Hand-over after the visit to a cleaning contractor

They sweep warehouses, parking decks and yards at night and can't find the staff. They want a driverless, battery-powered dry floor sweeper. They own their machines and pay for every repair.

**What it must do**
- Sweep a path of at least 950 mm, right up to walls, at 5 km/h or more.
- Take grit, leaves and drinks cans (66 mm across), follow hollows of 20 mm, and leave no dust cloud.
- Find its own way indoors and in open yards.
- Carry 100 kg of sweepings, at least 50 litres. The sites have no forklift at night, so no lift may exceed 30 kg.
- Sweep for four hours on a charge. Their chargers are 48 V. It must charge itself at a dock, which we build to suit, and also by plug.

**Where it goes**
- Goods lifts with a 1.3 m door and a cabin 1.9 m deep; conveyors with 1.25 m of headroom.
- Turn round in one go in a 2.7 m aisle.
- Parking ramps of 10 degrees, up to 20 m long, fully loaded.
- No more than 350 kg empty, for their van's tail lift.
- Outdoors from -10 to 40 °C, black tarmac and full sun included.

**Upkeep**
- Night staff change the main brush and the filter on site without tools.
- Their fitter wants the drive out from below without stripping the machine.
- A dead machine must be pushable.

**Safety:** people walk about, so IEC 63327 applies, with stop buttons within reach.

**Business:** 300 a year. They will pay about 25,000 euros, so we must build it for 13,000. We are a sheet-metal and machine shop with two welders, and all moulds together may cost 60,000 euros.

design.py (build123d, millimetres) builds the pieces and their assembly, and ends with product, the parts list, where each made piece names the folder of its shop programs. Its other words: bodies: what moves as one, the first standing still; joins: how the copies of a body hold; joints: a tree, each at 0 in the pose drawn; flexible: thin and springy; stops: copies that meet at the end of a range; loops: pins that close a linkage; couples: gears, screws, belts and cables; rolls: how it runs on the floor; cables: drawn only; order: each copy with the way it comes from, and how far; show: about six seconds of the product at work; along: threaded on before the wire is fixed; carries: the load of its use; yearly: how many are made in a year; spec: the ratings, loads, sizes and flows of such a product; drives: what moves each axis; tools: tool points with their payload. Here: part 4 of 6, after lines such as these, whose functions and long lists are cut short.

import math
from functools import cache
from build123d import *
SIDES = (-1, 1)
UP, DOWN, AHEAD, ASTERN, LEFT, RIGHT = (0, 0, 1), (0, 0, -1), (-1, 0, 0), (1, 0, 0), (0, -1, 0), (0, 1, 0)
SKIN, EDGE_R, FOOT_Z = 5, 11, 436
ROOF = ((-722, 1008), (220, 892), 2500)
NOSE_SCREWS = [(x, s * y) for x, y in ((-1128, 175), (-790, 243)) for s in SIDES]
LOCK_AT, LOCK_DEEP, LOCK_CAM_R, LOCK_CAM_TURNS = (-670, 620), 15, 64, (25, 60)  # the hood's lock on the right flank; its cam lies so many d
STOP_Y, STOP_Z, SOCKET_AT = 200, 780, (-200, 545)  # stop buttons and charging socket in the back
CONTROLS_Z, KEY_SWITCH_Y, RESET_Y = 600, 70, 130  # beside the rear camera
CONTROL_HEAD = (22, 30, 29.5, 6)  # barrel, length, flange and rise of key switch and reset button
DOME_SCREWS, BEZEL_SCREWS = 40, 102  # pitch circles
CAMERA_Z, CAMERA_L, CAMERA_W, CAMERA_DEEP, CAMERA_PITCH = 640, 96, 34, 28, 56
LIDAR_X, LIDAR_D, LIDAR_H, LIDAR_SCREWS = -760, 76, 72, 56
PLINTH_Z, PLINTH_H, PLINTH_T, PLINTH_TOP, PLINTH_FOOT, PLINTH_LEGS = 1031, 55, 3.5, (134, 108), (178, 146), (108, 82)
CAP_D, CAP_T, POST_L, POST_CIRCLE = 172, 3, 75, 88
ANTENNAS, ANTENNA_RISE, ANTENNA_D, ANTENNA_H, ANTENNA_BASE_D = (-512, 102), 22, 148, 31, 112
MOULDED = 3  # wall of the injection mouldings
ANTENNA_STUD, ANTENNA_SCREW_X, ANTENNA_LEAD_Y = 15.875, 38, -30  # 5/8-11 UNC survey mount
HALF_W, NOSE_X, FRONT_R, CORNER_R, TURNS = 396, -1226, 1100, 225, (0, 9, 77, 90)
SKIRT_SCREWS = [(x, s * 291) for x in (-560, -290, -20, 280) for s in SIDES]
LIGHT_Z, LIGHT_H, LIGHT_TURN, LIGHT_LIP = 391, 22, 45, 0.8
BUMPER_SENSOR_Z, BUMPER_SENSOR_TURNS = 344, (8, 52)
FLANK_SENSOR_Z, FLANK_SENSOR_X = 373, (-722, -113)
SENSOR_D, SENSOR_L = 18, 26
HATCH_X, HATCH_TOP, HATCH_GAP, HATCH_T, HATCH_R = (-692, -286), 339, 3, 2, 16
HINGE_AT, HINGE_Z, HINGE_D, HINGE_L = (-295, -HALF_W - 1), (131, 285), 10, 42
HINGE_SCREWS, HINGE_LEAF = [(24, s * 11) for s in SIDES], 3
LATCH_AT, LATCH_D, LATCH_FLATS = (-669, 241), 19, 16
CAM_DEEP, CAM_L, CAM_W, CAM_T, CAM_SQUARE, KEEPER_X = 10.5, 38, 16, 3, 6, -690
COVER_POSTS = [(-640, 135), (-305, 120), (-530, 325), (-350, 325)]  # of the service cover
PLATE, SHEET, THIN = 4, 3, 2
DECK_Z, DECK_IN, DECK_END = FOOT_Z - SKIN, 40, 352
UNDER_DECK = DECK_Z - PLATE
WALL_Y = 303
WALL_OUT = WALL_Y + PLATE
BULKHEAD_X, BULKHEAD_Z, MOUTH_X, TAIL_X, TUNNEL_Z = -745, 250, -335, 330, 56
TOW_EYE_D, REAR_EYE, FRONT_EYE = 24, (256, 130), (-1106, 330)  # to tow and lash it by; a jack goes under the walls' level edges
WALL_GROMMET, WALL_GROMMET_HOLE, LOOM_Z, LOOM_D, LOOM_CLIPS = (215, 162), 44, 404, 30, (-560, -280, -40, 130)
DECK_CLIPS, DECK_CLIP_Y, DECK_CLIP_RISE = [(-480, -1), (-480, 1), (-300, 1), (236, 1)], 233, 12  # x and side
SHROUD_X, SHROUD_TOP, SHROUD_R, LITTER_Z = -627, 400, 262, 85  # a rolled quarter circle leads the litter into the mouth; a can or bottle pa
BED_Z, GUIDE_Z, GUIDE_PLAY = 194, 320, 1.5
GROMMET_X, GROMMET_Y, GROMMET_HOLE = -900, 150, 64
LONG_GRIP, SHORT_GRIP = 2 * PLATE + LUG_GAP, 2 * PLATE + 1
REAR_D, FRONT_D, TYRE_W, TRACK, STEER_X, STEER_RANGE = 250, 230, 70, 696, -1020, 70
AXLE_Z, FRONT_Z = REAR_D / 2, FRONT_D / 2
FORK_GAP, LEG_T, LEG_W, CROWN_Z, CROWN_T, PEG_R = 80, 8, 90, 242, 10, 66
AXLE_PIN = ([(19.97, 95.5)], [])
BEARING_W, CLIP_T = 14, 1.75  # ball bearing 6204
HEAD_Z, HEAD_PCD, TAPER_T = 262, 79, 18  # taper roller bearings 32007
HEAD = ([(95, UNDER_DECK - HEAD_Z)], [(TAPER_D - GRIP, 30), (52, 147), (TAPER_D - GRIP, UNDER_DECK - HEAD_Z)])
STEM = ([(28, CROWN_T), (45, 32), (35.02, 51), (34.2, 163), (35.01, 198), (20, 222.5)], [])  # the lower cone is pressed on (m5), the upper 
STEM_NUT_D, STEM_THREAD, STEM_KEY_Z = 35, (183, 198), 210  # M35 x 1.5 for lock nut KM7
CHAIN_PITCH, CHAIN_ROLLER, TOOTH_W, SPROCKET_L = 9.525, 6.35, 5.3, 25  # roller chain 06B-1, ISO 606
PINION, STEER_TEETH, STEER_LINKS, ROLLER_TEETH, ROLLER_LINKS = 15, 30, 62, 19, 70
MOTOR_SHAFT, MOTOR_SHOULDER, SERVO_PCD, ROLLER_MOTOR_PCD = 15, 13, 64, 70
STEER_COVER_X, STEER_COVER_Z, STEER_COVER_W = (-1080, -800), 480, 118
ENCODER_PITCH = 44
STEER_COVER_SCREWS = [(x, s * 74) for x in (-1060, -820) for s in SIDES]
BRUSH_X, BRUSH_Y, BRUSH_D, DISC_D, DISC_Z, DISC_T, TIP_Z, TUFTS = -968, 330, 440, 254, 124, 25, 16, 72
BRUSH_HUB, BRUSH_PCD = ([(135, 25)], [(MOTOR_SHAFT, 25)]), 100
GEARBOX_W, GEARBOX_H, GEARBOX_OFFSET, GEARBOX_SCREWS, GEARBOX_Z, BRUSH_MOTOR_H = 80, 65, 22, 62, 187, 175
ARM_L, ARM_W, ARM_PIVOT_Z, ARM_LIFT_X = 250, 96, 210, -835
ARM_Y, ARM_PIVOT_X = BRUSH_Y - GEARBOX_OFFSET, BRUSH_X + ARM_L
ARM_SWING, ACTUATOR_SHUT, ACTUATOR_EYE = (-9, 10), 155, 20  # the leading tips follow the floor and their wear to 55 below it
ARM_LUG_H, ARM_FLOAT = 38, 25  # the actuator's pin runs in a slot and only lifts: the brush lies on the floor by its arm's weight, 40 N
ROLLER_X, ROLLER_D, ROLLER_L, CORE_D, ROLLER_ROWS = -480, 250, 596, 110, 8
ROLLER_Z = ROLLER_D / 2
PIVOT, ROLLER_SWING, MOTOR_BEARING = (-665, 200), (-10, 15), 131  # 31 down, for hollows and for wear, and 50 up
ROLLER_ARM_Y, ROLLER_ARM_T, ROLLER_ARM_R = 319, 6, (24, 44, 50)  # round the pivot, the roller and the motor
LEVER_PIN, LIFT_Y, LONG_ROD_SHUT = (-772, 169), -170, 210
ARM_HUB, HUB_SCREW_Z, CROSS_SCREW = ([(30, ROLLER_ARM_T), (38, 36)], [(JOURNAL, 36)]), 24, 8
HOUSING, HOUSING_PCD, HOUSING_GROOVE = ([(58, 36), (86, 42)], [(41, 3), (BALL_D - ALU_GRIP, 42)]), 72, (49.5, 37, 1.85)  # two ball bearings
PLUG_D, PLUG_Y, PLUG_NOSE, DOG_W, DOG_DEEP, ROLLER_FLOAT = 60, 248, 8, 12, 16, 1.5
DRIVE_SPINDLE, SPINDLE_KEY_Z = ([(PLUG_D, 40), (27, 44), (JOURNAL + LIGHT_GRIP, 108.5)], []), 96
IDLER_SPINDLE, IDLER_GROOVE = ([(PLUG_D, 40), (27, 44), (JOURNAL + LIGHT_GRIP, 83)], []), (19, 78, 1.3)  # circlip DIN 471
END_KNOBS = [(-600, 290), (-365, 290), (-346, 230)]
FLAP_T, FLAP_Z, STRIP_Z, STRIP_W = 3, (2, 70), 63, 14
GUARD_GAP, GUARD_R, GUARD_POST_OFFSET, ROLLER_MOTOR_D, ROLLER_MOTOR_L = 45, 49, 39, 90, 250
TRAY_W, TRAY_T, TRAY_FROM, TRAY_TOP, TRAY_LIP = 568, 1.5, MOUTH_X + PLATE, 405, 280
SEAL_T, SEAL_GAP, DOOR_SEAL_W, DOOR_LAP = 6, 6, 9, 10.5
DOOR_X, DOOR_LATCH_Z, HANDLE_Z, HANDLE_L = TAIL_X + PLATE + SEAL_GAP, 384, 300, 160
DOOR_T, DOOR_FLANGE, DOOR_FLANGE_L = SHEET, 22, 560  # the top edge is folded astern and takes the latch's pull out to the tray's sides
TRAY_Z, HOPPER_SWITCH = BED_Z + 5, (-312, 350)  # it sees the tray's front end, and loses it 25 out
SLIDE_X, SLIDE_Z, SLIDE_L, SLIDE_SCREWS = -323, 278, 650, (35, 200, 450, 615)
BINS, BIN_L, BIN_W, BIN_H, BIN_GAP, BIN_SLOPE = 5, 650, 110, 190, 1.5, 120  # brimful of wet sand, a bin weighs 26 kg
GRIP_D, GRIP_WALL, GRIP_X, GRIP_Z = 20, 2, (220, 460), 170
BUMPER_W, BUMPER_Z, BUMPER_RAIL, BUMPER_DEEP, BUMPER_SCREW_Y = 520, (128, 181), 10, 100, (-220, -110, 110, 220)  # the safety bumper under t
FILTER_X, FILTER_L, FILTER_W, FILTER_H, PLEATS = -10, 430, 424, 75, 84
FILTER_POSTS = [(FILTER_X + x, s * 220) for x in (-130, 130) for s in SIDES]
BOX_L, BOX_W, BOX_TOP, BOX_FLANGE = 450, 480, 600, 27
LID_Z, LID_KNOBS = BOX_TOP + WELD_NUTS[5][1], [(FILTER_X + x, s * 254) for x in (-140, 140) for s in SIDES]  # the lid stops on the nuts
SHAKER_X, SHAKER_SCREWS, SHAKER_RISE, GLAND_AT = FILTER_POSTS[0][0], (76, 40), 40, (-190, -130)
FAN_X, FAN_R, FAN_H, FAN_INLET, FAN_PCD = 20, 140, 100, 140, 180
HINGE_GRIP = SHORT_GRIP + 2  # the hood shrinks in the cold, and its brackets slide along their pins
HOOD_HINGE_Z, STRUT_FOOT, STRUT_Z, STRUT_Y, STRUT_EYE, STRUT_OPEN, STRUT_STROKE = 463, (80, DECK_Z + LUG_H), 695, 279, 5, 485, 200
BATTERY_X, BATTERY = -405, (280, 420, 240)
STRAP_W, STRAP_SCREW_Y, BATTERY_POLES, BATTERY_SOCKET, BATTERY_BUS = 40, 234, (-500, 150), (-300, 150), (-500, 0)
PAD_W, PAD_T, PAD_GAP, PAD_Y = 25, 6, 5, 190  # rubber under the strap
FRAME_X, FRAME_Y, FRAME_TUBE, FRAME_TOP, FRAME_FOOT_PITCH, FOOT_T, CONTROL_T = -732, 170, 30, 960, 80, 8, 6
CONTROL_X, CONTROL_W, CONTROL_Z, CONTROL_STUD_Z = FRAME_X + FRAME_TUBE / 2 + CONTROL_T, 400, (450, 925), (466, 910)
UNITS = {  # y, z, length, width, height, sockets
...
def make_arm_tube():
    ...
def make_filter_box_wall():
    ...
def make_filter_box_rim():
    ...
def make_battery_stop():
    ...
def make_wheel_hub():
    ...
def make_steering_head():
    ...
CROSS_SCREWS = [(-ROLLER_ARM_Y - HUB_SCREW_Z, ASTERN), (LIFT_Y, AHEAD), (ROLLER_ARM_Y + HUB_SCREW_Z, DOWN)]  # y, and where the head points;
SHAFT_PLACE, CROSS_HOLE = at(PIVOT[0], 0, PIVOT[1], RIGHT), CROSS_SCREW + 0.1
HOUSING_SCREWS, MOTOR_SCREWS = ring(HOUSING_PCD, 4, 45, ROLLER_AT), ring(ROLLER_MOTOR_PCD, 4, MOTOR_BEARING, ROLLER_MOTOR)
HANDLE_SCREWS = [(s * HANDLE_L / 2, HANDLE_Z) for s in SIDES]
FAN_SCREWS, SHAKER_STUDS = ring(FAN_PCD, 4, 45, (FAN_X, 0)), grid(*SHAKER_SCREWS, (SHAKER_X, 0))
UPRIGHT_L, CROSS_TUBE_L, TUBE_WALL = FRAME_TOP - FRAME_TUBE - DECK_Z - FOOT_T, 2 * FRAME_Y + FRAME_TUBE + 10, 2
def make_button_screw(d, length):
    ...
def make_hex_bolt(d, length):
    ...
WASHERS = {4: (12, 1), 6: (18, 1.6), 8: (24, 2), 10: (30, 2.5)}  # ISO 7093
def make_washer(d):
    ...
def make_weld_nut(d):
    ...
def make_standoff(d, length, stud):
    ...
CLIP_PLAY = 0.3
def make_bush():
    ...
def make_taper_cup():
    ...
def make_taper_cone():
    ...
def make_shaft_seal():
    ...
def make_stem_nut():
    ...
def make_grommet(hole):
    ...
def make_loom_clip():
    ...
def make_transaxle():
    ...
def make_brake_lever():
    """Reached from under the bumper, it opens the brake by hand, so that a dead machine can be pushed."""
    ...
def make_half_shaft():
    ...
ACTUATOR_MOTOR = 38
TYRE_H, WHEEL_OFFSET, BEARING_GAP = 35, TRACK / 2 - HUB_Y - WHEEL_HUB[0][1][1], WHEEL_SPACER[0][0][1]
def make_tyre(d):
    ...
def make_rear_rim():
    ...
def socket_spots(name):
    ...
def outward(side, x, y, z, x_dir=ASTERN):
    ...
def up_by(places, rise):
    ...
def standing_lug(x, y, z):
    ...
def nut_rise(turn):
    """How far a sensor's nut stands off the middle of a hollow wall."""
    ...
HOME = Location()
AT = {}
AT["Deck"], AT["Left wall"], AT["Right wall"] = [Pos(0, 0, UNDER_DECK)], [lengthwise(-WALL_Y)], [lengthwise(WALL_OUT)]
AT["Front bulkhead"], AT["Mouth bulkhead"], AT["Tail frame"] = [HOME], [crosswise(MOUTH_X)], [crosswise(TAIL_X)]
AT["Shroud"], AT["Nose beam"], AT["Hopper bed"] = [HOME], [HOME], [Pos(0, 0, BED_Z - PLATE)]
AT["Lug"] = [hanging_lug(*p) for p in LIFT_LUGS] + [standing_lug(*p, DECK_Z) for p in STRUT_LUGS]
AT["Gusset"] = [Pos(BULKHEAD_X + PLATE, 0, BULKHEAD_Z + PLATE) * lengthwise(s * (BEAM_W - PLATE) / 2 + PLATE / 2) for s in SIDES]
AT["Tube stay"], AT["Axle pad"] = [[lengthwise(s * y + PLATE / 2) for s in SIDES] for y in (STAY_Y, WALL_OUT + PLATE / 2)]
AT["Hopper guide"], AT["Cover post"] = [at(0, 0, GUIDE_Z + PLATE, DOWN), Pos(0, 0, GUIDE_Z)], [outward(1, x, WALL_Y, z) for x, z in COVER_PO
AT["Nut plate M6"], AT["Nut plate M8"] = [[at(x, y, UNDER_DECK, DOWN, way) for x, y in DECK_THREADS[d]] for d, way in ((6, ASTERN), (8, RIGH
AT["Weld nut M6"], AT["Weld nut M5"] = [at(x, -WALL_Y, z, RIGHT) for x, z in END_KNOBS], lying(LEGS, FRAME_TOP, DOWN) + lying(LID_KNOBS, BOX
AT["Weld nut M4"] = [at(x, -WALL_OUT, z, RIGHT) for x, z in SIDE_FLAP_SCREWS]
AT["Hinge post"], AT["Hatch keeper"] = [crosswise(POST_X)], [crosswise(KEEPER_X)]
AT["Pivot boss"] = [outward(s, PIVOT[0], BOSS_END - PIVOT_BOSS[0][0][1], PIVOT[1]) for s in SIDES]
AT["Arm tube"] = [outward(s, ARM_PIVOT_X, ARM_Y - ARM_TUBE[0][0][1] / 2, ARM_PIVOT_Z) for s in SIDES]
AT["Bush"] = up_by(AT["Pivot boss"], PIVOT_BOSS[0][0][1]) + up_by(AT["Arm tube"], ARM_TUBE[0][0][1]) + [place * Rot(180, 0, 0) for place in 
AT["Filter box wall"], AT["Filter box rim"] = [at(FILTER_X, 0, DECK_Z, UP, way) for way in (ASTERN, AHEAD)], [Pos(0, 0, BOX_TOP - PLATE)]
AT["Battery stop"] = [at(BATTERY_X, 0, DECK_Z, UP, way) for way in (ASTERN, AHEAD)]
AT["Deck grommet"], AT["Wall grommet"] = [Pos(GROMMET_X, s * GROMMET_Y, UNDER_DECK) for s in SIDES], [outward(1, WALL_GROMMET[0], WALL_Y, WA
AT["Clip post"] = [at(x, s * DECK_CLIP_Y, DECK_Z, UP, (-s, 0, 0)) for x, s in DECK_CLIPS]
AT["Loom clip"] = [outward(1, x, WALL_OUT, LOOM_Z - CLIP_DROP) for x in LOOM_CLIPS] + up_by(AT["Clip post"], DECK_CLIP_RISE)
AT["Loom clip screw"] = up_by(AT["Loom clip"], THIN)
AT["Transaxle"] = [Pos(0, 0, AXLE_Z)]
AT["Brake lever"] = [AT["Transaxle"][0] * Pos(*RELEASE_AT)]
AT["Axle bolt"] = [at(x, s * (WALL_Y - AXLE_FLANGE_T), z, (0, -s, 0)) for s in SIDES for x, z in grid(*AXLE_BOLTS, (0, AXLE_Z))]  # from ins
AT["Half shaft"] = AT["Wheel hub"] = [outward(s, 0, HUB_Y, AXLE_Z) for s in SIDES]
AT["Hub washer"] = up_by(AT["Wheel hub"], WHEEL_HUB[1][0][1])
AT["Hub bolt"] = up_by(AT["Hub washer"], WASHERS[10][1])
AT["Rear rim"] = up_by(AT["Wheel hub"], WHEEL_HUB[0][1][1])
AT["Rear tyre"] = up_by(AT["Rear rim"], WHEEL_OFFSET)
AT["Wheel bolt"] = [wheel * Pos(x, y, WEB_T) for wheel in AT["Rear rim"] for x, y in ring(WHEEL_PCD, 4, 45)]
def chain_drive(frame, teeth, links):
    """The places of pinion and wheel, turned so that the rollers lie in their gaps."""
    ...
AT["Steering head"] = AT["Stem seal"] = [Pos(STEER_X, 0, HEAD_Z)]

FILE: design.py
AT["Head screw"], AT["Servo screw"] = lying(HEAD_SCREWS, DECK_Z), lying(SERVO_SCREWS, DECK_Z)
AT["Taper cup"] = AT["Taper cone"] = [at(STEER_X, 0, HEAD_Z + HEAD[1][0][1], DOWN), at(STEER_X, 0, HEAD_Z + HEAD[1][1][1])]
AT["Stem nut"] = up_by(AT["Taper cone"][1:], TAPER_T)
AT["Steering chain"] = [at(SERVO_X, 0, UNDER_DECK + MOTOR_SHOULDER + TOOTH_W / 2, UP, AHEAD)]
SERVO_PINION, STEER_WHEEL = chain_drive(AT["Steering chain"][0], STEER_TEETH, STEER_LINKS)
AT["Steering sprocket"], AT["Steering stem"] = [STEER_WHEEL], up_by([STEER_WHEEL], -STEM[0][-2][1])
AT["Steering servo"], AT["Servo shaft"] = [Pos(SERVO_X, 0, UNDER_DECK)], up_by([SERVO_PINION], -MOTOR_SHOULDER)
AT["Magnet bolt"] = up_by([STEER_WHEEL], SPROCKET_L + WASHERS[8][1])
AT["Fork crown"], AT["Stop peg"] = [Pos(STEER_X, 0, CROWN_Z)], [Pos(STEER_X - PEG_R, 0, CROWN_Z)]
AT["Fork leg"] = [at(STEER_X, y, FRONT_Z, LEFT) for y in (-FORK_GAP / 2, FORK_GAP / 2 + LEG_T)]
AT["Front rim"] = AT["Front tyre"] = [at(STEER_X, 0, FRONT_Z, RIGHT)]
AT["Wheel spacer"] = up_by(AT["Front rim"], -BEARING_GAP / 2)
WHEEL_BEARINGS = [outward(s, STEER_X, BEARING_GAP / 2, FRONT_Z) for s in SIDES]
AT["Steering cover"], AT["Steering encoder"] = [HOME], [Pos(STEER_X, 0, STEER_COVER_Z)]
AT["Cover screw"] = lying(STEER_COVER_SCREWS, DECK_Z + THIN)
AT["Encoder screw"] = [Pos(STEER_X, s * ENCODER_PITCH / 2, STEER_COVER_Z + THIN) for s in SIDES]
AT["Encoder nut"] = [screw * at(0, 0, -2 * THIN, DOWN) for screw in AT["Encoder screw"]]

# Side brushes
AT["Brush arm"] = [Pos(ARM_PIVOT_X, s * ARM_Y, ARM_PIVOT_Z) for s in SIDES]
AT["Arm lug"] = [standing_lug(ARM_LIFT_X, s * ARM_Y + dy, GEARBOX_Z) for s in SIDES for dy in LUG_SIDES]
AT["Gearbox guard"] = [at(BRUSH_X - GEARBOX_W / 2 - SHEET * (s < 0), s * ARM_Y, GEARBOX_Z - SHEET, (-s, 0, 0), (0, -s, 0)) for s in SIDES]
PIN_MIDDLES = [(STEER_X, 0, FRONT_Z)] + [(ARM_PIVOT_X, s * ARM_Y, ARM_PIVOT_Z) for s in SIDES]
AT["Axle pin"] = [at(*middle, RIGHT) * Pos(0, 0, -AXLE_PIN[0][0][1] / 2) for middle in PIN_MIDDLES]
PIN_ENDS = [at(x, y + s * ARM_W / 2, z, (0, s, 0)) for x, y, z in PIN_MIDDLES for s in SIDES]
AT["Brush motor"] = AT["Brush shaft"] = [at(BRUSH_X, s * BRUSH_Y, GEARBOX_Z, DOWN, (0, s, 0)) for s in SIDES]
AT["Brush motor screw"] = [motor * Pos(x, y, SHEET) for motor in AT["Brush motor"] for x, y in grid(GEARBOX_SCREWS, GEARBOX_SCREWS, (-GEARBOX_OFFSET, 0))]
AT["Brush hub"] = up_by(AT["Brush shaft"], MOTOR_SHOULDER)
AT["Brush disc"] = AT["Brush bristles"] = [Pos(BRUSH_X, s * BRUSH_Y, DISC_Z) for s in SIDES]
AT["Brush washer"] = [place for s in SIDES for place in lying(ring(BRUSH_PCD, 4, 45, (BRUSH_X, s * BRUSH_Y)), DISC_Z, DOWN)]
AT["Brush screw"] = up_by(AT["Brush washer"], WASHERS[6][1])
AT["Actuator"] = [at(x, y, LIFT_TOP, DOWN, away) for (x, y), foot, side, away in LIFTS]
REACHES = [LIFT_TOP - foot[1] for top, foot, *_ in LIFTS]

RODS = [place * Pos(0, 0, reach - shut) for place, reach, shut in zip(AT["Actuator"], REACHES, (ACTUATOR_SHUT, ACTUATOR_SHUT, LONG_ROD_SHUT))]
AT["Actuator rod"], AT["Long actuator rod"] = RODS[:2], RODS[2:]
AT["Long pin"] = ([at(x, y + side * LONG_GRIP / 2, LIFT_TOP, (0, side, 0)) for (x, y), foot, side, away in LIFTS]
                  + [outward(s, ARM_LIFT_X, ARM_Y + LONG_GRIP / 2, GEARBOX_Z + ARM_LUG_H) for s in SIDES] + [at(LEVER_PIN[0], LIFT_Y + LONG_GRIP / 2, LEVER_PIN[1], RIGHT)])

# Roller
SPROCKET_Y = ROLLER_ARM_Y + MOTOR_SHOULDER + SPROCKET_L
AT["Roller chain"] = [at(ROLLER_MOTOR[0], SPROCKET_Y - TOOTH_W / 2, ROLLER_MOTOR[1], LEFT, (ROLLER_X - ROLLER_MOTOR[0], 0, ROLLER_Z - ROLLER_MOTOR[1]))]
ROLLER_PINION, ROLLER_WHEEL = chain_drive(AT["Roller chain"][0], ROLLER_TEETH, ROLLER_LINKS)
AT["Pinion"], AT["Roller sprocket"] = [SERVO_PINION, ROLLER_PINION], [ROLLER_WHEEL]
AT["Roller motor"] = [AT["Roller chain"][0] * at(0, 0, SPROCKET_Y - TOOTH_W / 2 - ROLLER_ARM_Y, DOWN)]
AT["Roller motor shaft"] = [ROLLER_PINION * at(0, 0, SPROCKET_Y - ROLLER_ARM_Y, DOWN)]
AT["Drive spindle"], AT["Idler spindle"] = [ROLLER_WHEEL * at(0, 0, SPROCKET_Y - PLUG_Y, DOWN)], up_by([ROLLER_WHEEL], SPROCKET_Y + PLUG_Y)
AT["Roller core"] = AT["Roller bristles"] = up_by([ROLLER_WHEEL], SPROCKET_Y)
AT["Key"] = up_by(AT["Steering stem"], STEM_KEY_Z) + up_by(AT["Drive spindle"], SPINDLE_KEY_Z)
AT["Pivot shaft"] = [SHAFT_PLACE]
AT["Arm hub"] = [outward(s, PIVOT[0], ROLLER_ARM_Y, PIVOT[1], way) for s, (y, way) in zip(SIDES, CROSS_SCREWS[::2])]
AT["Lever hub"] = [outward(1, PIVOT[0], LIFT_Y - LONG_GRIP / 2, PIVOT[1], CROSS_SCREWS[1][1])]
CROSS_SEATS = [at(PIVOT[0], y, PIVOT[1], way) * Pos(0, 0, ARM_HUB[0][1][0] / 2) for y, way in CROSS_SCREWS]
AT["Cross knob"], AT["Cross screw"] = CROSS_SEATS[:1], CROSS_SEATS[1:]
ARM_FACE = ROLLER_ARM_Y + ROLLER_ARM_T
AT["Idler arm"], AT["Drive arm"], AT["Lift lever"] = [lengthwise(-ROLLER_ARM_Y)], [lengthwise(ARM_FACE)], [lengthwise(LIFT_Y + dy + PLATE / 2) for dy in LUG_SIDES]
AT["Bearing housing"] = [outward(s, ROLLER_X, ARM_FACE - HOUSING[0][0][1], ROLLER_Z) for s in SIDES]
AT["Housing screw"] = [housing * Pos(x, y, HOUSING[0][1][1]) for housing in AT["Bearing housing"] for x, y in ring(HOUSING_PCD, 4, 45)]
AT["Bearing inner ring"] = AT["Bearing outer ring"] = WHEEL_BEARINGS + [housing * Pos(0, 0, z) for housing in AT["Bearing housing"] for z in (HOUSING[1][0][1], HOUSING_GROOVE[1] - BEARING_W)]
AT["Spacer"] = up_by(AT["Bearing inner ring"][:3] + AT["Bearing inner ring"][4:], BEARING_W)
AT["Bore circlip"], AT["Shaft circlip"] = up_by(AT["Bearing housing"], HOUSING_GROOVE[1]), up_by(AT["Idler spindle"], IDLER_GROOVE[1])
AT["Roller motor screw"] = [outward(1, x, ARM_FACE, z) for x, z in MOTOR_SCREWS]
AT["Guard post"] = [outward(1, x, ARM_FACE, z) for x, z in GUARD_POSTS]
AT["Chain guard"], AT["Guard screw"] = [lengthwise(ARM_FACE + GUARD_GAP + THIN) * Pos(*ROLLER_AT) * Rot(0, 0, MOTOR_BEARING)], up_by(AT["Guard post"], GUARD_GAP + THIN)
SHAFT_ENDS = up_by(AT["Servo shaft"] + AT["Brush shaft"] + AT["Roller motor shaft"], MOTOR_SHOULDER + SPROCKET_L)
AT["Shaft washer"], AT["Shaft bolt"] = SHAFT_ENDS, up_by(SHAFT_ENDS, WASHERS[6][1])
AT["End washer"] = PIN_ENDS + [outward(1, ROLLER_X, SPROCKET_Y, ROLLER_Z)] + up_by([STEER_WHEEL], SPROCKET_L)
AT["End bolt"] = up_by(AT["End washer"][:-1], WASHERS[8][1])
AT["End plate"] = [lengthwise(-WALL_OUT)]
AT["Side flap"] = [Pos(ROLLER_X, 0) * lengthwise(y) for y in (-WALL_OUT - SHEET, WALL_OUT + FLAP_T)]
AT["Side strip"] = [Pos(ROLLER_X, 0) * lengthwise(y) for y in (-WALL_OUT - SHEET - FLAP_T, WALL_OUT + FLAP_T + THIN)]
AT["Front flap"], AT["Cross flap"] = [at(SHROUD_X - PLATE / 2, 0, FRONT_RISE, AHEAD, LEFT)], [crosswise(TRAY_FROM)]
AT["Cross strip"] = up_by(AT["Front flap"] + AT["Cross flap"], FLAP_T)
AT["End flap screw"] = [outward(-1, x, WALL_OUT + SHEET + FLAP_T + THIN, z) for x, z in SIDE_FLAP_SCREWS]
AT["Flap screw"] = [outward(1, x, WALL_OUT + FLAP_T + THIN, z) for x, z in SIDE_FLAP_SCREWS] + [strip * Pos(y, z, THIN) for strip in AT["Cross strip"] for y, z in CROSS_FLAP_SCREWS]

# Hopper, filter and fan
AT["Fixed rail"] = AT["Middle rail"] = AT["Drawer rail"] = [at(SLIDE_X, s * WALL_Y, SLIDE_Z, (0, -s, 0)) for s in SIDES]
AT["Rail screw"] = [outward(s, x, WALL_OUT, z) for s in SIDES for x, z in RAIL_SCREWS]
AT["Tray screw"] = [at(x, s * (TRAY_W / 2 - TRAY_T), z, (0, -s, 0)) for s in SIDES for x, z in RAIL_SCREWS]
BIN_X = TRAY_FROM + TRAY_T + 0.5
AT["Hopper tray"], AT["Hopper lip"] = [HOME], [crosswise(x) for x in (TRAY_FROM, BIN_X + BIN_L + 0.5)]
AT["Hopper door"], AT["Door seal"] = [crosswise(DOOR_X)], [at(DOOR_X, 0, 0, AHEAD, LEFT)]
AT["Bin pan"] = [Pos(BIN_X, y, TRAY_Z + TRAY_T) for y in spaced(BINS, BIN_W + BIN_GAP)]
AT["Bin side"] = [pan * lengthwise(y) for pan in AT["Bin pan"] for y in (TRAY_T - BIN_W / 2, BIN_W / 2)]
AT["Bin grip"] = [pan * at(x, BIN_W / 2, GRIP_Z, LEFT) for pan in AT["Bin pan"] for x in GRIP_X]
AT["Bumper rail"] = AT["Bumper"] = [crosswise(TAIL_X + PLATE)]
AT["Bumper screw"], AT["Drain cock"] = [at(TAIL_X, y, z, AHEAD) for y, z in BUMPER_SCREWS], lying([DRAIN_AT], BED_Z - PLATE, DOWN)
AT["Hopper handle"], AT["Handle screw"] = [at(DOOR_X + DOOR_T, 0, HANDLE_Z, ASTERN, RIGHT)], [at(DOOR_X, y, z, AHEAD) for y, z in HANDLE_SCREWS]
AT["Latch body"] = AT["Latch knob"] = AT["Latch cam"] = [at(LATCH_AT[0], -HALF_W, LATCH_AT[1], LEFT, AHEAD)]
AT["Lock body"] = AT["Lock knob"] = [HOOD_LOCK]
AT["Lock cam"], LATCHES = [HOOD_LOCK * Pos(0, 0, -LOCK_DEEP - CAM_T)], AT["Latch body"] + AT["Lock body"]
AT["Cam washer"] = [place * at(0, 0, -deep - CAM_T, DOWN) for place, deep in zip(LATCHES, (CAM_DEEP, LOCK_DEEP))]
AT["Cam screw"] = up_by(AT["Cam washer"], WASHERS[4][1])
AT["Wing body"] = AT["Wing knob"] = AT["Ramp cam"] = [at(DOOR_X + DOOR_T, 0, DOOR_LATCH_Z, ASTERN, UP)]
AT["Wing body nut"] = [AT["Wing body"][0] * at(0, 0, -DOOR_T, DOWN)]
AT["Latch nut"] = [place * at(0, 0, -wall, DOWN) for place, wall in zip(LATCHES, (HATCH_T, SKIN))]
AT["Hopper switch"] = [outward(1, HOPPER_SWITCH[0], WALL_OUT, HOPPER_SWITCH[1])]
AT["Switch nut"] = [AT["Hopper switch"][0], AT["Hopper switch"][0] * at(0, 0, -PLATE, DOWN)]
CLAMP_Z = DECK_Z + FILTER_H
AT["Filter"], AT["Filter clamp"], AT["Filter knob"] = [Pos(0, 0, DECK_Z)], [Pos(0, 0, CLAMP_Z)], lying(FILTER_POSTS, CLAMP_Z + SHEET)
AT["Shaker"] = [Pos(SHAKER_X, 0, CLAMP_Z + SHEET)]
AT["Shaker weight"] = [at(SHAKER_X, 0, CLAMP_Z + SHEET + SHAKER_RISE, RIGHT)]
AT["Filter lid"], AT["Lid gasket"] = [Pos(0, 0, LID_Z)], [Pos(0, 0, LID_Z - SEAL_T)]
AT["Star knob"], AT["Lid knob"] = [outward(-1, x, WALL_OUT + SHEET, z) for x, z in END_KNOBS], lying(LID_KNOBS, LID_Z + SHEET)
AT["Fan"] = AT["Impeller"] = [Pos(FAN_X, 0, LID_Z + SHEET)]
AT["Fan screw"], AT["Gland"], AT["Gland nut"] = lying(FAN_SCREWS, LID_Z, DOWN), lying([GLAND_AT], LID_Z + SHEET), lying([GLAND_AT], LID_Z, DOWN)

# Hatch and skirt
AT["Hatch"], AT["Fixed leaf"] = [lengthwise(HATCH_T - HALF_W)], [Pos(*HINGE_AT, z) for z in HINGE_Z]
AT["Moving leaf"], AT["Hinge screw"] = AT["Fixed leaf"], [leaf * at(0, y, z, ASTERN) for leaf in AT["Fixed leaf"] for y, z in HINGE_SCREWS]
AT["Service cover"], AT["Service screw"] = [lengthwise(HALF_W)], [outward(1, x, HALF_W, z) for x, z in COVER_POSTS]
AT["Skirt"], AT["Nose"], AT["Hood"], AT["Left light"], AT["Right light"], AT["Seam seal"] = [[HOME]] * 6
AT["Range sensor"], AT["Side camera"], AT["Rear camera"] = SENSORS, SIDE_CAMERAS, [REAR_CAMERA]
AT["Sensor nut"] = [inside(place) * Pos(0, 0, rise) for place, rise in zip([*SENSORS, *SIDE_CAMERAS, REAR_CAMERA], [*map(nut_rise, (*BUMPER_SENSOR_TURNS, TURNS[-1])), 0] * 2 + [0] * 5)]
AT["Cover washer"] = lying(SKIRT_SCREWS, FOOT_Z) + BRACKET_SCREWS
AT["Limiter"] = AT["Cover washer"] + lying(NOSE_SCREWS, FOOT_Z)
AT["Skirt screw"], AT["Bracket screw"] = up_by(lying(SKIRT_SCREWS, FOOT_Z), WASHERS[6][1]), up_by(BRACKET_SCREWS, WASHERS[6][1])

# Battery and controls
CONTROL = crosswise(CONTROL_X)
AT["Battery"] = AT["Battery strap"] = [Pos(BATTERY_X, 0, DECK_Z)]
AT["Strap bolt"], AT["Frame bolt"] = lying(STRAP_SCREWS, DECK_Z + PLATE), lying(FRAME_SCREWS, DECK_Z + FOOT_T)
AT["Strap pad"] = [Pos(BATTERY_X, s * PAD_Y, DECK_Z + BATTERY[2] + PAD_GAP) for s in SIDES]
AT.update({name: [Pos(SWITCHGEAR_X, y, DECK_Z)] for name, y in SWITCHGEAR_Y.items()})
AT["Switchgear screw"] = lying(SWITCHGEAR_SCREWS, DECK_Z + PLATE)
AT["Frame foot"] = [Pos(FRAME_X, s * FRAME_Y, DECK_Z) for s in SIDES]
AT["Frame upright"], AT["Frame beam"] = up_by(AT["Frame foot"], FOOT_T), [at(FRAME_X, -CROSS_TUBE_L / 2, FRAME_TOP - FRAME_TUBE / 2, RIGHT)]
AT["Lidar plate"] = AT["Roof grommet"] = [Pos(LIDAR_X, 0, FRAME_TOP)]
AT["Control plate"] = up_by([CONTROL], -CONTROL_T)
AT["Weld stud"] = [CONTROL * Pos(*p, -CONTROL_T) for p in CONTROL_STUDS] + lying(SHAKER_STUDS, CLAMP_Z + SHEET)
AT["Stud nut"] = up_by(AT["Weld stud"][:4], CONTROL_T) + up_by(AT["Weld stud"][4:], PLATE)
AT.update({name: [CONTROL * Pos(y, z)] for name, (y, z, *_) in UNITS.items()})
AT["Unit screw"] = [CONTROL * Pos(y, z, UNIT_EAR_T) for y, z in UNIT_SCREWS]
AT["Board standoff"] = [CONTROL * Pos(*p) for p in BOARD_SCREWS]
AT["Vehicle board"], AT["Board screw"] = [CONTROL * Pos(*BOARD_AT, BOARD_RISE)], up_by(AT["Board standoff"], BOARD_RISE + BOARD_T)
AT["Contact block"] = [at(CONTACTS_X, 0, BED_Z - PLATE, DOWN)]
AT["Contact pad"] = [AT["Contact block"][0] * Pos(0, s * CONTACTS_PITCH / 4, CONTACTS_H) for s in SIDES]
AT["Contact screw"] = lying(CONTACT_SCREWS, BED_Z - PLATE - CONTACTS_FOOT, DOWN)
AT["Charge diode"], AT["Diode screw"] = lying([DIODE_AT], BED_Z - PLATE, DOWN), lying(DIODE_SCREWS, BED_Z - 2 * PLATE, DOWN)

# Nose
CAMERA_SEAT = FRONT_CAMERA * Pos(0, 0, -CAMERA_DEEP)
AT["Sensor mast"], AT["Mast screw"] = [HOME], lying(MAST_FOOT_SCREWS, DECK_Z + SHEET)
AT["Dome lidar"] = AT["Dome bezel"] = [DOME_SEAT]
AT["Front camera"] = [FRONT_CAMERA]
AT["Sensor screw"] = [DOME_SEAT * at(*p, -SHEET, DOWN) for p in ring(DOME_SCREWS, 3, 60)] + [CAMERA_SEAT * at(0, s * CAMERA_PITCH / 2, -SHEET, DOWN) for s in SIDES]
AT["Bezel screw"], AT["Tapping screw"] = [DOME_SEAT * Pos(*p, MOULDED) for p in ring(BEZEL_SCREWS, 3, 60)], [inside(seat) for seat in ANTENNA_SEATS]
AT["Nose insert"], AT["Nose screw"] = lying(NOSE_SCREWS, FOOT_Z + SKIN), lying(NOSE_SCREWS, UNDER_DECK, DOWN)
AT["Plinth"] = AT["Plinth seal"] = AT["Roof lidar"] = [Pos(LIDAR_X, 0, PLINTH_Z)]
AT["Plinth screw"] = lying(LEGS, PLINTH_Z)
POSTS = ring(POST_CIRCLE, 3, 0, (LIDAR_X, 0))
AT["Lidar screw"], AT["Post screw"] = [lying(points, PLINTH_Z - PLINTH_T, DOWN) for points in (ring(LIDAR_SCREWS, 3, 60, (LIDAR_X, 0)), POSTS)]
AT["Cap post"], AT["Lidar cap"], AT["Cap screw"] = lying(POSTS, PLINTH_Z), [Pos(LIDAR_X, 0, PLINTH_Z + POST_L)], lying(POSTS, PLINTH_Z + POST_L + CAP_T)

# Hood
AT["Side panel"] = [panel_place(s) for s in SIDES]
AT["Panel stud"], AT["Panel nut"] = [seat * at(0, 0, 0, DOWN) for seat in STUD_SEATS], [inside(seat) for seat in STUD_SEATS]
AT["Antenna base"], AT["Lead grommet"] = [on_roof(x) for x in ANTENNAS], ANTENNA_LEADS
AT["Antenna"] = [base * ANTENNA_FACE for base in AT["Antenna base"]]
AT["Antenna bolt"] = [antenna * at(0, 0, -MOULDED, DOWN) for antenna in AT["Antenna"]]
AT["Stop button"] = AT["Stop head"] = STOP_SEATS + NOSE_STOPS
AT["Stop contacts"], AT["Charging socket"], AT["Key switch"], AT["Reset button"] = [inside(seat) for seat in STOP_SEATS + NOSE_STOPS], [SOCKET_SEAT], [KEY_SEAT], [RESET_SEAT]
AT["Socket nut"] = [inside(seat) for seat in (SOCKET_SEAT, KEY_SEAT, RESET_SEAT)]
AT["Hood bracket"], AT["Strut bracket"] = HINGE_BRACKETS, STRUT_BRACKETS
AT["Bracket nut"] = up_by(BRACKET_SEATS, PLATE)
STRUT_SHUT, STRUT_WAY = math.dist(STRUT_FOOT, STRUT_HEAD), Vector(STRUT_FOOT[0] - STRUT_HEAD[0], 0, STRUT_FOOT[1] - STRUT_HEAD[1]).normalized()
AT["Strut tube"] = [at(STRUT_HEAD[0], s * STRUT_Y, STRUT_HEAD[1], STRUT_WAY, STRUT_WAY.cross(Vector(RIGHT))) for s in SIDES]
AT["Strut rod"] = up_by(AT["Strut tube"], STRUT_SHUT - STRUT_OPEN)
AT["Hinge pin"] = [outward(s, HOOD_PIVOT[0], WALL_OUT, HOOD_PIVOT[1]) for s in SIDES]
AT["Short pin"] = [outward(s, x, STRUT_Y + STRUT_EYE / 2, z) for x, z in (STRUT_FOOT, STRUT_HEAD) for s in SIDES]
AT["Pin clip"] = [place for pin, grip in (("Long pin", LONG_GRIP), ("Hinge pin", HINGE_GRIP), ("Short pin", SHORT_GRIP)) for place in up_by(AT[pin], -grip - CLIP_PLAY - 0.725)]


# ---------------------------------------------------------------- the harness
BEND, LANE, PLUG_H, RED = 3.5, 7, 7, "red plastic"  # a bend's radius in diameters; the pitch of cables in a loom
PLATE_EDGE, FRAME_FRONT, DECK_LANE, HINGE_LOOP_X = CONTROL_W / 2 + 12, FRAME_X - 38, (258, DECK_Z + 17), 295
HINGE_LOOP_END, HINGE_LOOP_RISE, RISER_PITCH = Vector(338, -130, FOOT_Z + 19), 190, 18  # the slack of the hood's loom
BRUSH_LOOP, BRUSH_LOOP_DROP = (GROMMET_Y + 24, 290), 140  # y and z where the slack of a side brush's lead begins
INTERLOCK_AT = 7  # the interlock's terminal, above the middle of the charging socket
LOOM_X, LOOM_Y = BULKHEAD_X - 30, WALL_OUT + THIN + LOOM_D / 2


def cable(d, corners, finish="black rubber"):
    """Stations along corners that are bent round. At a body's name the cable passes to that body, in the wide bend that follows."""
    points, bodies = [], ["frame"]
    for corner in corners:
        if isinstance(corner, str):
            bodies[-1] = corner
        else:
            points.append(Vector(corner))
            bodies.append(bodies[-1])
    legs = [b - a for a, b in zip(points, points[1:])]
    ways = [leg.normalized() for leg in legs]
    bends = [0] + [BEND * d * math.tan(math.radians(a.get_angle(b)) / 2) for a, b in zip(ways, ways[1:])] + [0]
    stations = [(bodies[0], points[0], ways[0])]
    for k in range(1, len(legs)):
        t = bends[k] if bodies[k] == bodies[k - 1] else min(legs[k - 1].length - bends[k - 1], legs[k].length - bends[k + 1]) - 2
        stations += [(bodies[k - 1], points[k] - ways[k - 1] * t, ways[k - 1]), (bodies[k], points[k] + ways[k] * t, ways[k])]
    stations.append((bodies[-1], points[-1], ways[-1]))
    return {"d": d, "finish": finish, "through": [[body, [round(v, 1) for v in point], [round(v, 3) for v in way]] for body, point, way in stations]}


def into(terminal, run=20):
    """The last two corners of a cable; the terminal's z points out of it."""
    return [(terminal * Pos(0, 0, run)).position, terminal.position]


def out_of(terminal, run=20):
    return into(terminal, run)[::-1]


def from_socket(name, stand_off):
    """From "Computer 3", or a plug of the vehicle board, straight out to so far from the control plate."""
    if name in BOARD_PLUGS:
        seat = AT["Vehicle board"][0] * Pos(*BOARD_PLUGS[name], BOARD_T + PLUG_H)
    else:
        unit, number = name.rsplit(" ", 1)
        seat = AT[unit][0] * Pos(*socket_spots(unit)[int(number) - 1], UNITS[unit][4] + SOCKET_H)
    return [seat.position, Vector(CONTROL_X + stand_off, seat.position.Y, seat.position.Z)]


def pole(name, side, way=UP):
    return at(SWITCHGEAR_X + 6 * way[0], SWITCHGEAR_Y[name] + side * POLE_PITCH / 2, DECK_Z + SWITCHGEAR_H + way[0], way)


def battery_pole(side):
    return Pos(BATTERY_POLES[0], side * BATTERY_POLES[1], DECK_Z + BATTERY[2] + 20)


def back_of(place, depth, x=0, y=0):
    return place * at(x, y, -depth, DOWN)


def sensor_lead(k, turn):
    """A range sensor's back has two leads, to the one before it and the one after; the low one is turn -1."""
    return back_of(SENSORS[k], SENSOR_L, 0, 4 * turn * round(Plane(SENSORS[k]).y_dir.Z))


def through_deck(side, level):
    return [(GROMMET_X, side * GROMMET_Y, DECK_Z + 70), (GROMMET_X, side * GROMMET_Y, level)]


def actuator_lead(k, side):
    corner, end = into(AT["Actuator"][k] * at(-ACTUATOR_MOTOR, 0, 4, DOWN), 21)
    return through_deck(side, UNDER_DECK - 50), [corner + (Vector(GROMMET_X, side * GROMMET_Y, corner.Z) - corner).normalized() * 30, LIFT_NAMES[k] + " case", corner, end]


def behind_back(y, z):
    return (on_back(y, z) * Pos(0, 0, -22)).position


def riser(k):
    """Where the leads of the hood's loom, side by side, turn off along its back."""
    return behind_back(HINGE_LOOP_END.Y + (2 - k) * RISER_PITCH, CONTROLS_Z + k * RISER_PITCH)

def under_roof(x):
    roof = [(on_roof(along, ANTENNA_LEAD_Y + offset) * Pos(0, 0, -30)).position for along, offset in ((x + 60, 0), (ROOF[1][0] - 20, (x - ANTENNAS[1]) / 50))]
    corner, end = into(at(x, ANTENNA_LEAD_Y, on_roof(x).position.Z + ANTENNA_RISE - 10, DOWN), 45)
    return [behind_back(roof[1].Y, 820), roof[1], corner, end]


def hinge_loop():
    """An arch along the hinge, from the deck to the hood's foot; it flattens as the hood opens."""
    foot = Vector(HINGE_LOOP_X, *DECK_LANE)
    return [foot, "hood", (foot + HINGE_LOOP_END) / 2 + Vector(UP) * HINGE_LOOP_RISE, HINGE_LOOP_END]


def brush_lead(side, motor):
    """It hangs in a loop between the deck and the motor."""
    corner, end = into(motor * at(-GEARBOX_OFFSET - 48, 0, 25 - BRUSH_MOTOR_H, AHEAD), 35)
    y, z = BRUSH_LOOP
    return [through_deck(side, z)[0], (GROMMET_X, side * y, z)], [f"{HAND[side]} arm", (corner.X, corner.Y, z - BRUSH_LOOP_DROP), corner, end]


LIFT_NAMES = ("left lift", "right lift", "roller lift")
LOOM = [*through_deck(1, LOOM_Z - 45), (LOOM_X, 230, LOOM_Z), (LOOM_X, LOOM_Y, LOOM_Z), (WALL_GROMMET[0], LOOM_Y, LOOM_Z)]
TO_AXLE = [*LOOM, (WALL_GROMMET[0], LOOM_Y + 32, WALL_GROMMET[1] + 110), (WALL_GROMMET[0], LOOM_Y + 32, WALL_GROMMET[1]), (WALL_GROMMET[0], WALL_Y - 40, WALL_GROMMET[1])]
BUMPER_LEAD = at(TAIL_X + PLATE + BUMPER_RAIL / 2, -BUMPER_W / 2, sum(BUMPER_Z) / 2, LEFT)
HAND = {-1: "left", 1: "right"}
FORWARD = {  # round the control plate into the nose: the part that runs in a loom, and the tail
    "roof lidar": ([], into(back_of(AT["Roof lidar"][0], 5), 130)),
    "dome lidar": ([], into(back_of(DOME_SEAT, 0), 180)),
    "front camera": ([], into(back_of(CAMERA_SEAT, 0), 60)),
    "encoder": ([], into(at(STEER_X + 17, 0, STEER_COVER_Z + 8, ASTERN), 60)),
    **{name: (through_deck(1, 330), into(AT["Steering servo"][0] * at(x, 44, -175, RIGHT), run)) for name, x, run in (("servo motor", -8, 60), ("servo encoder", 8, 45))},
    **{f"{HAND[s]} brush": brush_lead(s, motor) for s, motor in zip(SIDES, AT["Brush motor"])},
    **{name: actuator_lead(k, s) for k, (name, s) in enumerate(zip(LIFT_NAMES, (-1, 1, -1)))},
    **{f"{HAND[s]} light": (through_deck(s, LIGHT_Z), into(back_of(on_bumper(LIGHT_TURN, s, LIGHT_Z), SKIN + 3), 60)) for s in SIDES},
    "front sensors": (through_deck(-1, BUMPER_SENSOR_Z + 20), into(sensor_lead(1, 1), 70)),
    **{f"{HAND[s]} sensors": (through_deck(s, FLANK_SENSOR_Z - 30), [*[(LOOM_X + 6, s * y, FLANK_SENSOR_Z - 12) for y in (250, 340)], *into(sensor_lead(k, -1), 24)]) for s, k in zip(SIDES, (2, 6))},
    "roller": (through_deck(-1, 340), ["roller arms", (ROLLER_MOTOR[0], -126, ROLLER_MOTOR[1]), (ROLLER_MOTOR[0], ROLLER_ARM_Y - ROLLER_MOTOR_L, ROLLER_MOTOR[1])]),
    "traction motor": (TO_AXLE, into(at(WALL_GROMMET[0] - 14, 170, WALL_GROMMET[1], RIGHT), 30)),
    "brake and encoder": (TO_AXLE, into(at(WALL_GROMMET[0] + 8, 170, WALL_GROMMET[1] - 8, RIGHT), 30)),
    "dock": (TO_AXLE, into(AT["Charge diode"][0] * at(0, -DIODE[1] / 2, 16, LEFT), 55)),
    "bumper": ([*through_deck(-1, LOOM_Z - 45), (LOOM_X, -230, LOOM_Z), (LOOM_X, -LOOM_Y, LOOM_Z), (REAR_EYE[0] + 40, -LOOM_Y, LOOM_Z)],
               [(REAR_EYE[0] + 40, -WALL_OUT - 5, BUMPER_LEAD.position.Z), *into(BUMPER_LEAD, WALL_OUT + 5 - BUMPER_W / 2)]),
    "hopper switch": (LOOM[:-1] + [(HOPPER_SWITCH[0] - 80, LOOM_Y, LOOM_Z)], [(HOPPER_SWITCH[0], LOOM_Y + 34, LOOM_Z - 45), *into(AT["Hopper switch"][0] * Pos(0, 0, 30), 21)]),
}
FILTER_RISER = [(FILTER_X - BOX_L / 2 - 40, -DECK_LANE[0], z) for z in (DECK_LANE[1], LID_Z + 60)]
AFT = {  # along the deck
    "fan": (FILTER_RISER, into(at(FAN_X, -55, LID_Z + FAN_H + 40, LEFT), 130)),
    "shaker": (FILTER_RISER, [(*GLAND_AT, LID_Z + 60), (*GLAND_AT, CLAMP_Z + SHEET + SHAKER_RISE), *into(AT["Shaker weight"][0] * at(0, 0, -45, DOWN), 35)]),
    **{f"antenna {k + 1}": (hinge_loop(), [riser(5 - k), *under_roof(x)]) for k, x in enumerate(ANTENNAS)},
    "stop buttons": (hinge_loop(), [riser(3), behind_back(STOP_Y - 30, riser(3).Z), *into(AT["Stop contacts"][1] * Pos(0, -10, 42), 30)]),
    "charging socket": (hinge_loop(), into(back_of(SOCKET_SEAT, 30), 34)),
    "reset": (hinge_loop(), [riser(2), *into(back_of(RESET_SEAT, CONTROL_HEAD[1]), 25)]),
    "rear camera": (hinge_loop(), [riser(0), *into(back_of(REAR_CAMERA, SENSOR_L), 25)]),
}


def lead(load, d, socket, stand_off, side, z, lane):
    """A cable from a socket to the plate's edge at height z, then in its lane of the loom."""
    loom, tail = {**FORWARD, **AFT}[load]
    shift, start = Vector(lane) * LANE, from_socket(socket, stand_off)
    x, y = start[1].X, side * DECK_LANE[0] + shift.Y
    edge = [(x, side * PLATE_EDGE, z), (FRAME_FRONT, side * PLATE_EDGE, z)] if load in FORWARD else [(x, y, z), (x, y, DECK_LANE[1] + shift.Z)]
    return cable(d, [*start, *edge, *[corner if isinstance(corner, str) else Vector(corner) + shift for corner in loom], *tail])


def jumper(d, a, b, stand_off):
    return cable(d, from_socket(a, stand_off) + from_socket(b, stand_off)[::-1])


def camera_lead(k, socket, stand_off):
    corner, end = into(back_of(SIDE_CAMERAS[k], SENSOR_L), 30)
    start, y = from_socket(socket, stand_off), SIDES[k] * PLATE_EDGE
    return cable(4, [*start, (start[1].X, y, corner.Z + 40), (corner.X + 10, y, corner.Z + 40), corner, end])


def key_lead(lane):
    """From the battery's remote switch socket, in its lane of the loom, to the key switch."""
    shift, socket = Vector(lane) * LANE, Pos(*BATTERY_SOCKET, DECK_Z + BATTERY[2] + SOCKET_H)
    loom = [(BATTERY_SOCKET[0] + 25, DECK_LANE[0], z) for z in (socket.position.Z, DECK_LANE[1])] + hinge_loop()
    return cable(4, [*out_of(socket, 25), *[corner if isinstance(corner, str) else Vector(corner) + shift for corner in loom], riser(1), *into(back_of(KEY_SEAT, CONTROL_HEAD[1]), 25)])


def dropped(d, socket, stand_off, terminal, run, finish="black rubber"):
    """A cable between a socket and a terminal that points up."""
    start, last = from_socket(socket, stand_off), into(terminal, run)
    return cable(d, [*start, (start[1].X, start[1].Y, last[0].Z), *last], finish)


LEADS = [  # load, diameter, socket, stand-off, side, height, lane
    ("roof lidar", 6, "Network switch 4", 75, 1, 890, (0, 0, 0)), ("dome lidar", 6, "Network switch 3", 65, 1, 685, (0, 0, 0)),
    ("front camera", 4, "Computer 2", 105, -1, 795, (0, 0, 0)), ("encoder", 4, "encoder", 70, 1, 675, (0, 0, 0)),
    ("servo motor", 6, "Steering drive 5", 60, 1, 580, (-2, -1, 1)), ("servo encoder", 5, "Steering drive 4", 80, 1, 590, (2, -2, 0)),
    ("left brush", 6, "Brush drive 2", 80, -1, 470, (1, 2, 1)), ("right brush", 6, "Brush drive 3", 75, 1, 470, (-1, -2, -1)),
    ("left lift", 5, "left lift", 60, -1, 660, (-1, -2, -1)), ("right lift", 5, "right lift", 70, 1, 635, (-1, 2, -1)),
    ("roller lift", 5, "roller lift", 65, -1, 625, (1, -2, 1)), ("left light", 4, "left light", 60, -1, 730, (-1, 1, 1)),
    ("right light", 4, "right light", 70, 1, 720, (-2, 0, 1)), ("front sensors", 4, "front sensors", 60, -1, 700, (-2, -2, 1)),
    ("left sensors", 4, "left sensors", 50, -1, 790, (0, -1, 2)), ("right sensors", 4, "right sensors", 55, 1, 670, (-2, -2, 2)),
    ("roller", 8, "Brush drive 1", 75, -1, 495, (2, -1, 0)), ("traction motor", 10, "Traction drive 5", 110, 1, 555, (0, 1, 0)),
    ("brake and encoder", 6, "Traction drive 4", 80, 1, 495, (2, -1, 0)), ("dock", 8, "Fuse box 8", 90, 1, 530, (1, 0, -1)),
    ("hopper switch", 4, "Safety relay 6", 85, 1, 655, (-2, 1, -1)), ("fan", 7, "Brush drive 6", 115, -1, 645, (1, -1, 3)),
    ("shaker", 5, "Brush drive 5", 140, -1, 535, (-2, 0, 0)), ("antenna 1", 4, "Positioning receiver 2", 115, 1, 635, (-1, -1, 2)),
    ("antenna 2", 4, "Positioning receiver 3", 100, 1, 510, (0, 1, 2)), ("stop buttons", 5, "Safety relay 5", 110, 1, 510, (-4, -1, 1)),
    ("charging socket", 8, "Fuse box 10", 150, 1, 565, (-3, 0, 3)), ("reset", 4, "Safety relay 7", 85, 1, 755, (2, -2, 4)),
    ("bumper", 4, "Safety relay 8", 105, -1, 750, (2, 2, 2)), ("rear camera", 4, "Computer 8", 90, 1, 630, (-2, 0, 0)),
]
JUMPERS = [  # diameter, sockets, stand-off
    (9, "Fuse box 6", "Brush drive 8", 100), (9, "Fuse box 9", "Traction drive 1", 85), (6, "Fuse box 7", "Steering drive 1", 95),
    (6, "Fuse box 3", "Converter 24 V 2", 60), (6, "Fuse box 4", "Converter 12 V 2", 65), (5, "Converter 24 V 1", "Computer 3", 80),
    (4, "Converter 24 V 3", "Network switch 2", 65), (4, "Converter 24 V 4", "Safety relay 3", 85), (6, "Converter 12 V 1", "supply", 60),
    (4, "Computer 4", "Steering drive 2", 110), (4, "Steering drive 3", "Traction drive 3", 105), (4, "Traction drive 2", "Brush drive 7", 105),
    (4, "Brush drive 4", "bus", 70), (5, "Computer 7", "Network switch 1", 85), (4, "Computer 6", "Positioning receiver 1", 80),
    (6, "Safety relay 1", "lift stop", 75), (4, "Computer 5", "Safety relay 2", 95),
]
CABLES = [
    cable(9, out_of(battery_pole(1), 35) + into(pole("Main fuse", 1), BATTERY[2] + 25), RED),
    cable(9, out_of(pole("Main fuse", -1), 35) + into(pole("Isolator", 1), 35), RED),
    cable(9, out_of(pole("Isolator", -1), 35) + into(pole("Contactor", 1), 35), RED),
    cable(9, from_socket("Fuse box 1", 58) + into(pole("Contactor", -1, AHEAD), 26), RED),
    cable(9, from_socket("Fuse box 5", 58) + into(pole("Isolator", -1, AHEAD), 26), RED),
    dropped(9, "Fuse box 2", 155, battery_pole(-1), 35),
    dropped(5, "Safety relay 4", 90, Pos(SWITCHGEAR_X, SWITCHGEAR_Y["Contactor"], DECK_Z + SWITCHGEAR_H + 12), 110),
    camera_lead(0, "Computer 1", 100), camera_lead(1, "Computer 9", 110), key_lead((0, 1, 3)),
    *[jumper(*row) for row in JUMPERS], *[lead(*row) for row in LEADS],
    *[cable(4, out_of(sensor_lead(a, turn), 25) + into(sensor_lead(b, turn), 25)) for a, b, turn in ((1, 0, -1), (0, 4, 1), (4, 5, -1))],
    *[cable(4, [*out_of(sensor_lead(k, 1)), *[(x, s * (LOOM_Y + 25), LOOM_Z) for x in (FLANK_SENSOR_X[0] + 40, FLANK_SENSOR_X[1] - 40)], *into(sensor_lead(k + 1, 1))]) for s, k in zip(SIDES, (2, 6))],
    *[cable(4, [*out_of(sensor_lead(k, -1)), *[(x, s * (LOOM_Y + 44), FLANK_SENSOR_Z - 40) for x in (FLANK_SENSOR_X[1] + 80, WALL_GROMMET[0] + 40)], *into(sensor_lead(tail, 0))]) for s, k, tail in zip(SIDES, (3, 7), (8, 9))],
    cable(8, out_of(AT["Charge diode"][0] * at(0, DIODE[1] / 2, 16, RIGHT), 15) + into(AT["Contact block"][0] * at(0, 10 - CONTACTS_PITCH / 2, 25, LEFT), 25)),
    cable(5, ["hood", *out_of(AT["Stop contacts"][1] * Pos(0, 10, 42)), *into(AT["Stop contacts"][0] * Pos(0, 10, 42))]),
    cable(5, ["hood", *out_of(AT["Stop contacts"][0] * Pos(0, -10, 42), 30), *into(back_of(SOCKET_SEAT, 30, 0, INTERLOCK_AT), 34)]),
    dropped(4, "Computer 10", 120, Pos(*BATTERY_BUS, DECK_Z + BATTERY[2] + SOCKET_H), 60),
    # the nose's stop buttons share the plug of those in the hood
    cable(4, [*[corner + Vector(0, 0, 4.9) for corner in from_socket("Safety relay 5", 78)], (CONTROL_X + 78, PLATE_EDGE, 707), (FRAME_FRONT, PLATE_EDGE, 707), *into(AT["Stop contacts"][3] * Pos(0, -10, 42), 30)]),
    cable(4, out_of(AT["Stop contacts"][3] * Pos(0, 10, 42), 30) + into(AT["Stop contacts"][2] * Pos(0, 10, 42), 30)),
]


if __name__ == "__main__":
    assembly = Compound(children=[
        *[place * make_deck() for place in AT["Deck"]],  # Deck
        *[place * make_left_wall() for place in AT["Left wall"]],  # Left wall
        *[place * make_right_wall() for place in AT["Right wall"]],  # Right wall
        *[place * make_front_bulkhead() for place in AT["Front bulkhead"]],  # Front bulkhead
        *[place * make_mouth_bulkhead() for place in AT["Mouth bulkhead"]],  # Mouth bulkhead
        *[place * make_tail_frame() for place in AT["Tail frame"]],  # Tail frame
        *[place * make_shroud() for place in AT["Shroud"]],  # Shroud
        *[place * make_nose_beam() for place in AT["Nose beam"]],  # Nose beam
        *[place * make_hopper_bed() for place in AT["Hopper bed"]],  # Hopper bed
        *[place * make_lug() for place in AT["Lug"]],  # Lug
        *[place * make_hinge_post() for place in AT["Hinge post"]],  # Hinge post
        *[place * make_hatch_keeper() for place in AT["Hatch keeper"]],  # Hatch keeper
        *[place * make_pivot_boss() for place in AT["Pivot boss"]],  # Pivot boss
        *[place * make_arm_tube() for place in AT["Arm tube"]],  # Arm tube
        *[place * make_filter_box_wall() for place in AT["Filter box wall"]],  # Filter box wall
        *[place * make_filter_box_rim() for place in AT["Filter box rim"]],  # Filter box rim
        *[place * make_battery_stop() for place in AT["Battery stop"]],  # Battery stop
        *[place * make_gusset() for place in AT["Gusset"]],  # Gusset
        *[place * make_tube_stay() for place in AT["Tube stay"]],  # Tube stay
        *[place * make_axle_pad() for place in AT["Axle pad"]],  # Axle pad
        *[place * make_hopper_guide() for place in AT["Hopper guide"]],  # Hopper guide
        *[place * make_cover_post() for place in AT["Cover post"]],  # Cover post
        *[place * make_nut_plate_m6() for place in AT["Nut plate M6"]],  # Nut plate M6
        *[place * make_nut_plate_m8() for place in AT["Nut plate M8"]],  # Nut plate M8
        *[place * make_weld_nut(4) for place in AT["Weld nut M4"]],  # Weld nut M4
        *[place * make_weld_nut(5) for place in AT["Weld nut M5"]],  # Weld nut M5
        *[place * make_weld_nut(6) for place in AT["Weld nut M6"]],  # Weld nut M6
        *[place * make_bush() for place in AT["Bush"]],  # Bush
        *[place * make_grommet(GROMMET_HOLE) for place in AT["Deck grommet"]],  # Deck grommet
        *[place * make_grommet(LEAD_HOLE) for place in AT["Roof grommet"]],  # Roof grommet
        *[place * make_grommet(WALL_GROMMET_HOLE) for place in AT["Wall grommet"]],  # Wall grommet
        *[place * make_loom_clip() for place in AT["Loom clip"]],  # Loom clip
        *[place * make_button_screw(4, 6) for place in AT["Loom clip screw"]],  # Loom clip screw
        *[place * make_standoff(4, DECK_CLIP_RISE, PLATE) for place in AT["Clip post"]],  # Clip post
        *[place * make_transaxle() for place in AT["Transaxle"]],  # Transaxle
        *[place * make_half_shaft() for place in AT["Half shaft"]],  # Half shaft
        *[place * make_brake_lever() for place in AT["Brake lever"]],  # Brake lever
        *[place * make_hex_bolt(8, 16) for place in AT["Axle bolt"]],  # Axle bolt
        *[place * make_wheel_hub() for place in AT["Wheel hub"]],  # Wheel hub
        *[place * make_washer(10) for place in AT["Hub washer"]],  # Hub washer
        *[place * make_hex_bolt(10, 20) for place in AT["Hub bolt"]],  # Hub bolt

        *[place * make_rear_rim() for place in AT["Rear rim"]],  # Rear rim
        *[place * make_tyre(REAR_D) for place in AT["Rear tyre"]],  # Rear tyre
        *[place * make_hex_bolt(10, 16) for place in AT["Wheel bolt"]],  # Wheel bolt
        *[place * make_steering_head() for place in AT["Steering head"]],  # Steering head
        *[place * make_button_screw(8, 20) for place in AT["Head screw"]],  # Head screw
        *[place * make_shaft_seal() for place in AT["Stem seal"]],  # Stem seal
        *[place * make_taper_cup() for place in AT["Taper cup"]],  # Taper cup
        *[place * make_taper_cone() for place in AT["Taper cone"]],  # Taper cone
        *[place * make_stem_nut() for place in AT["Stem nut"]],  # Stem nut
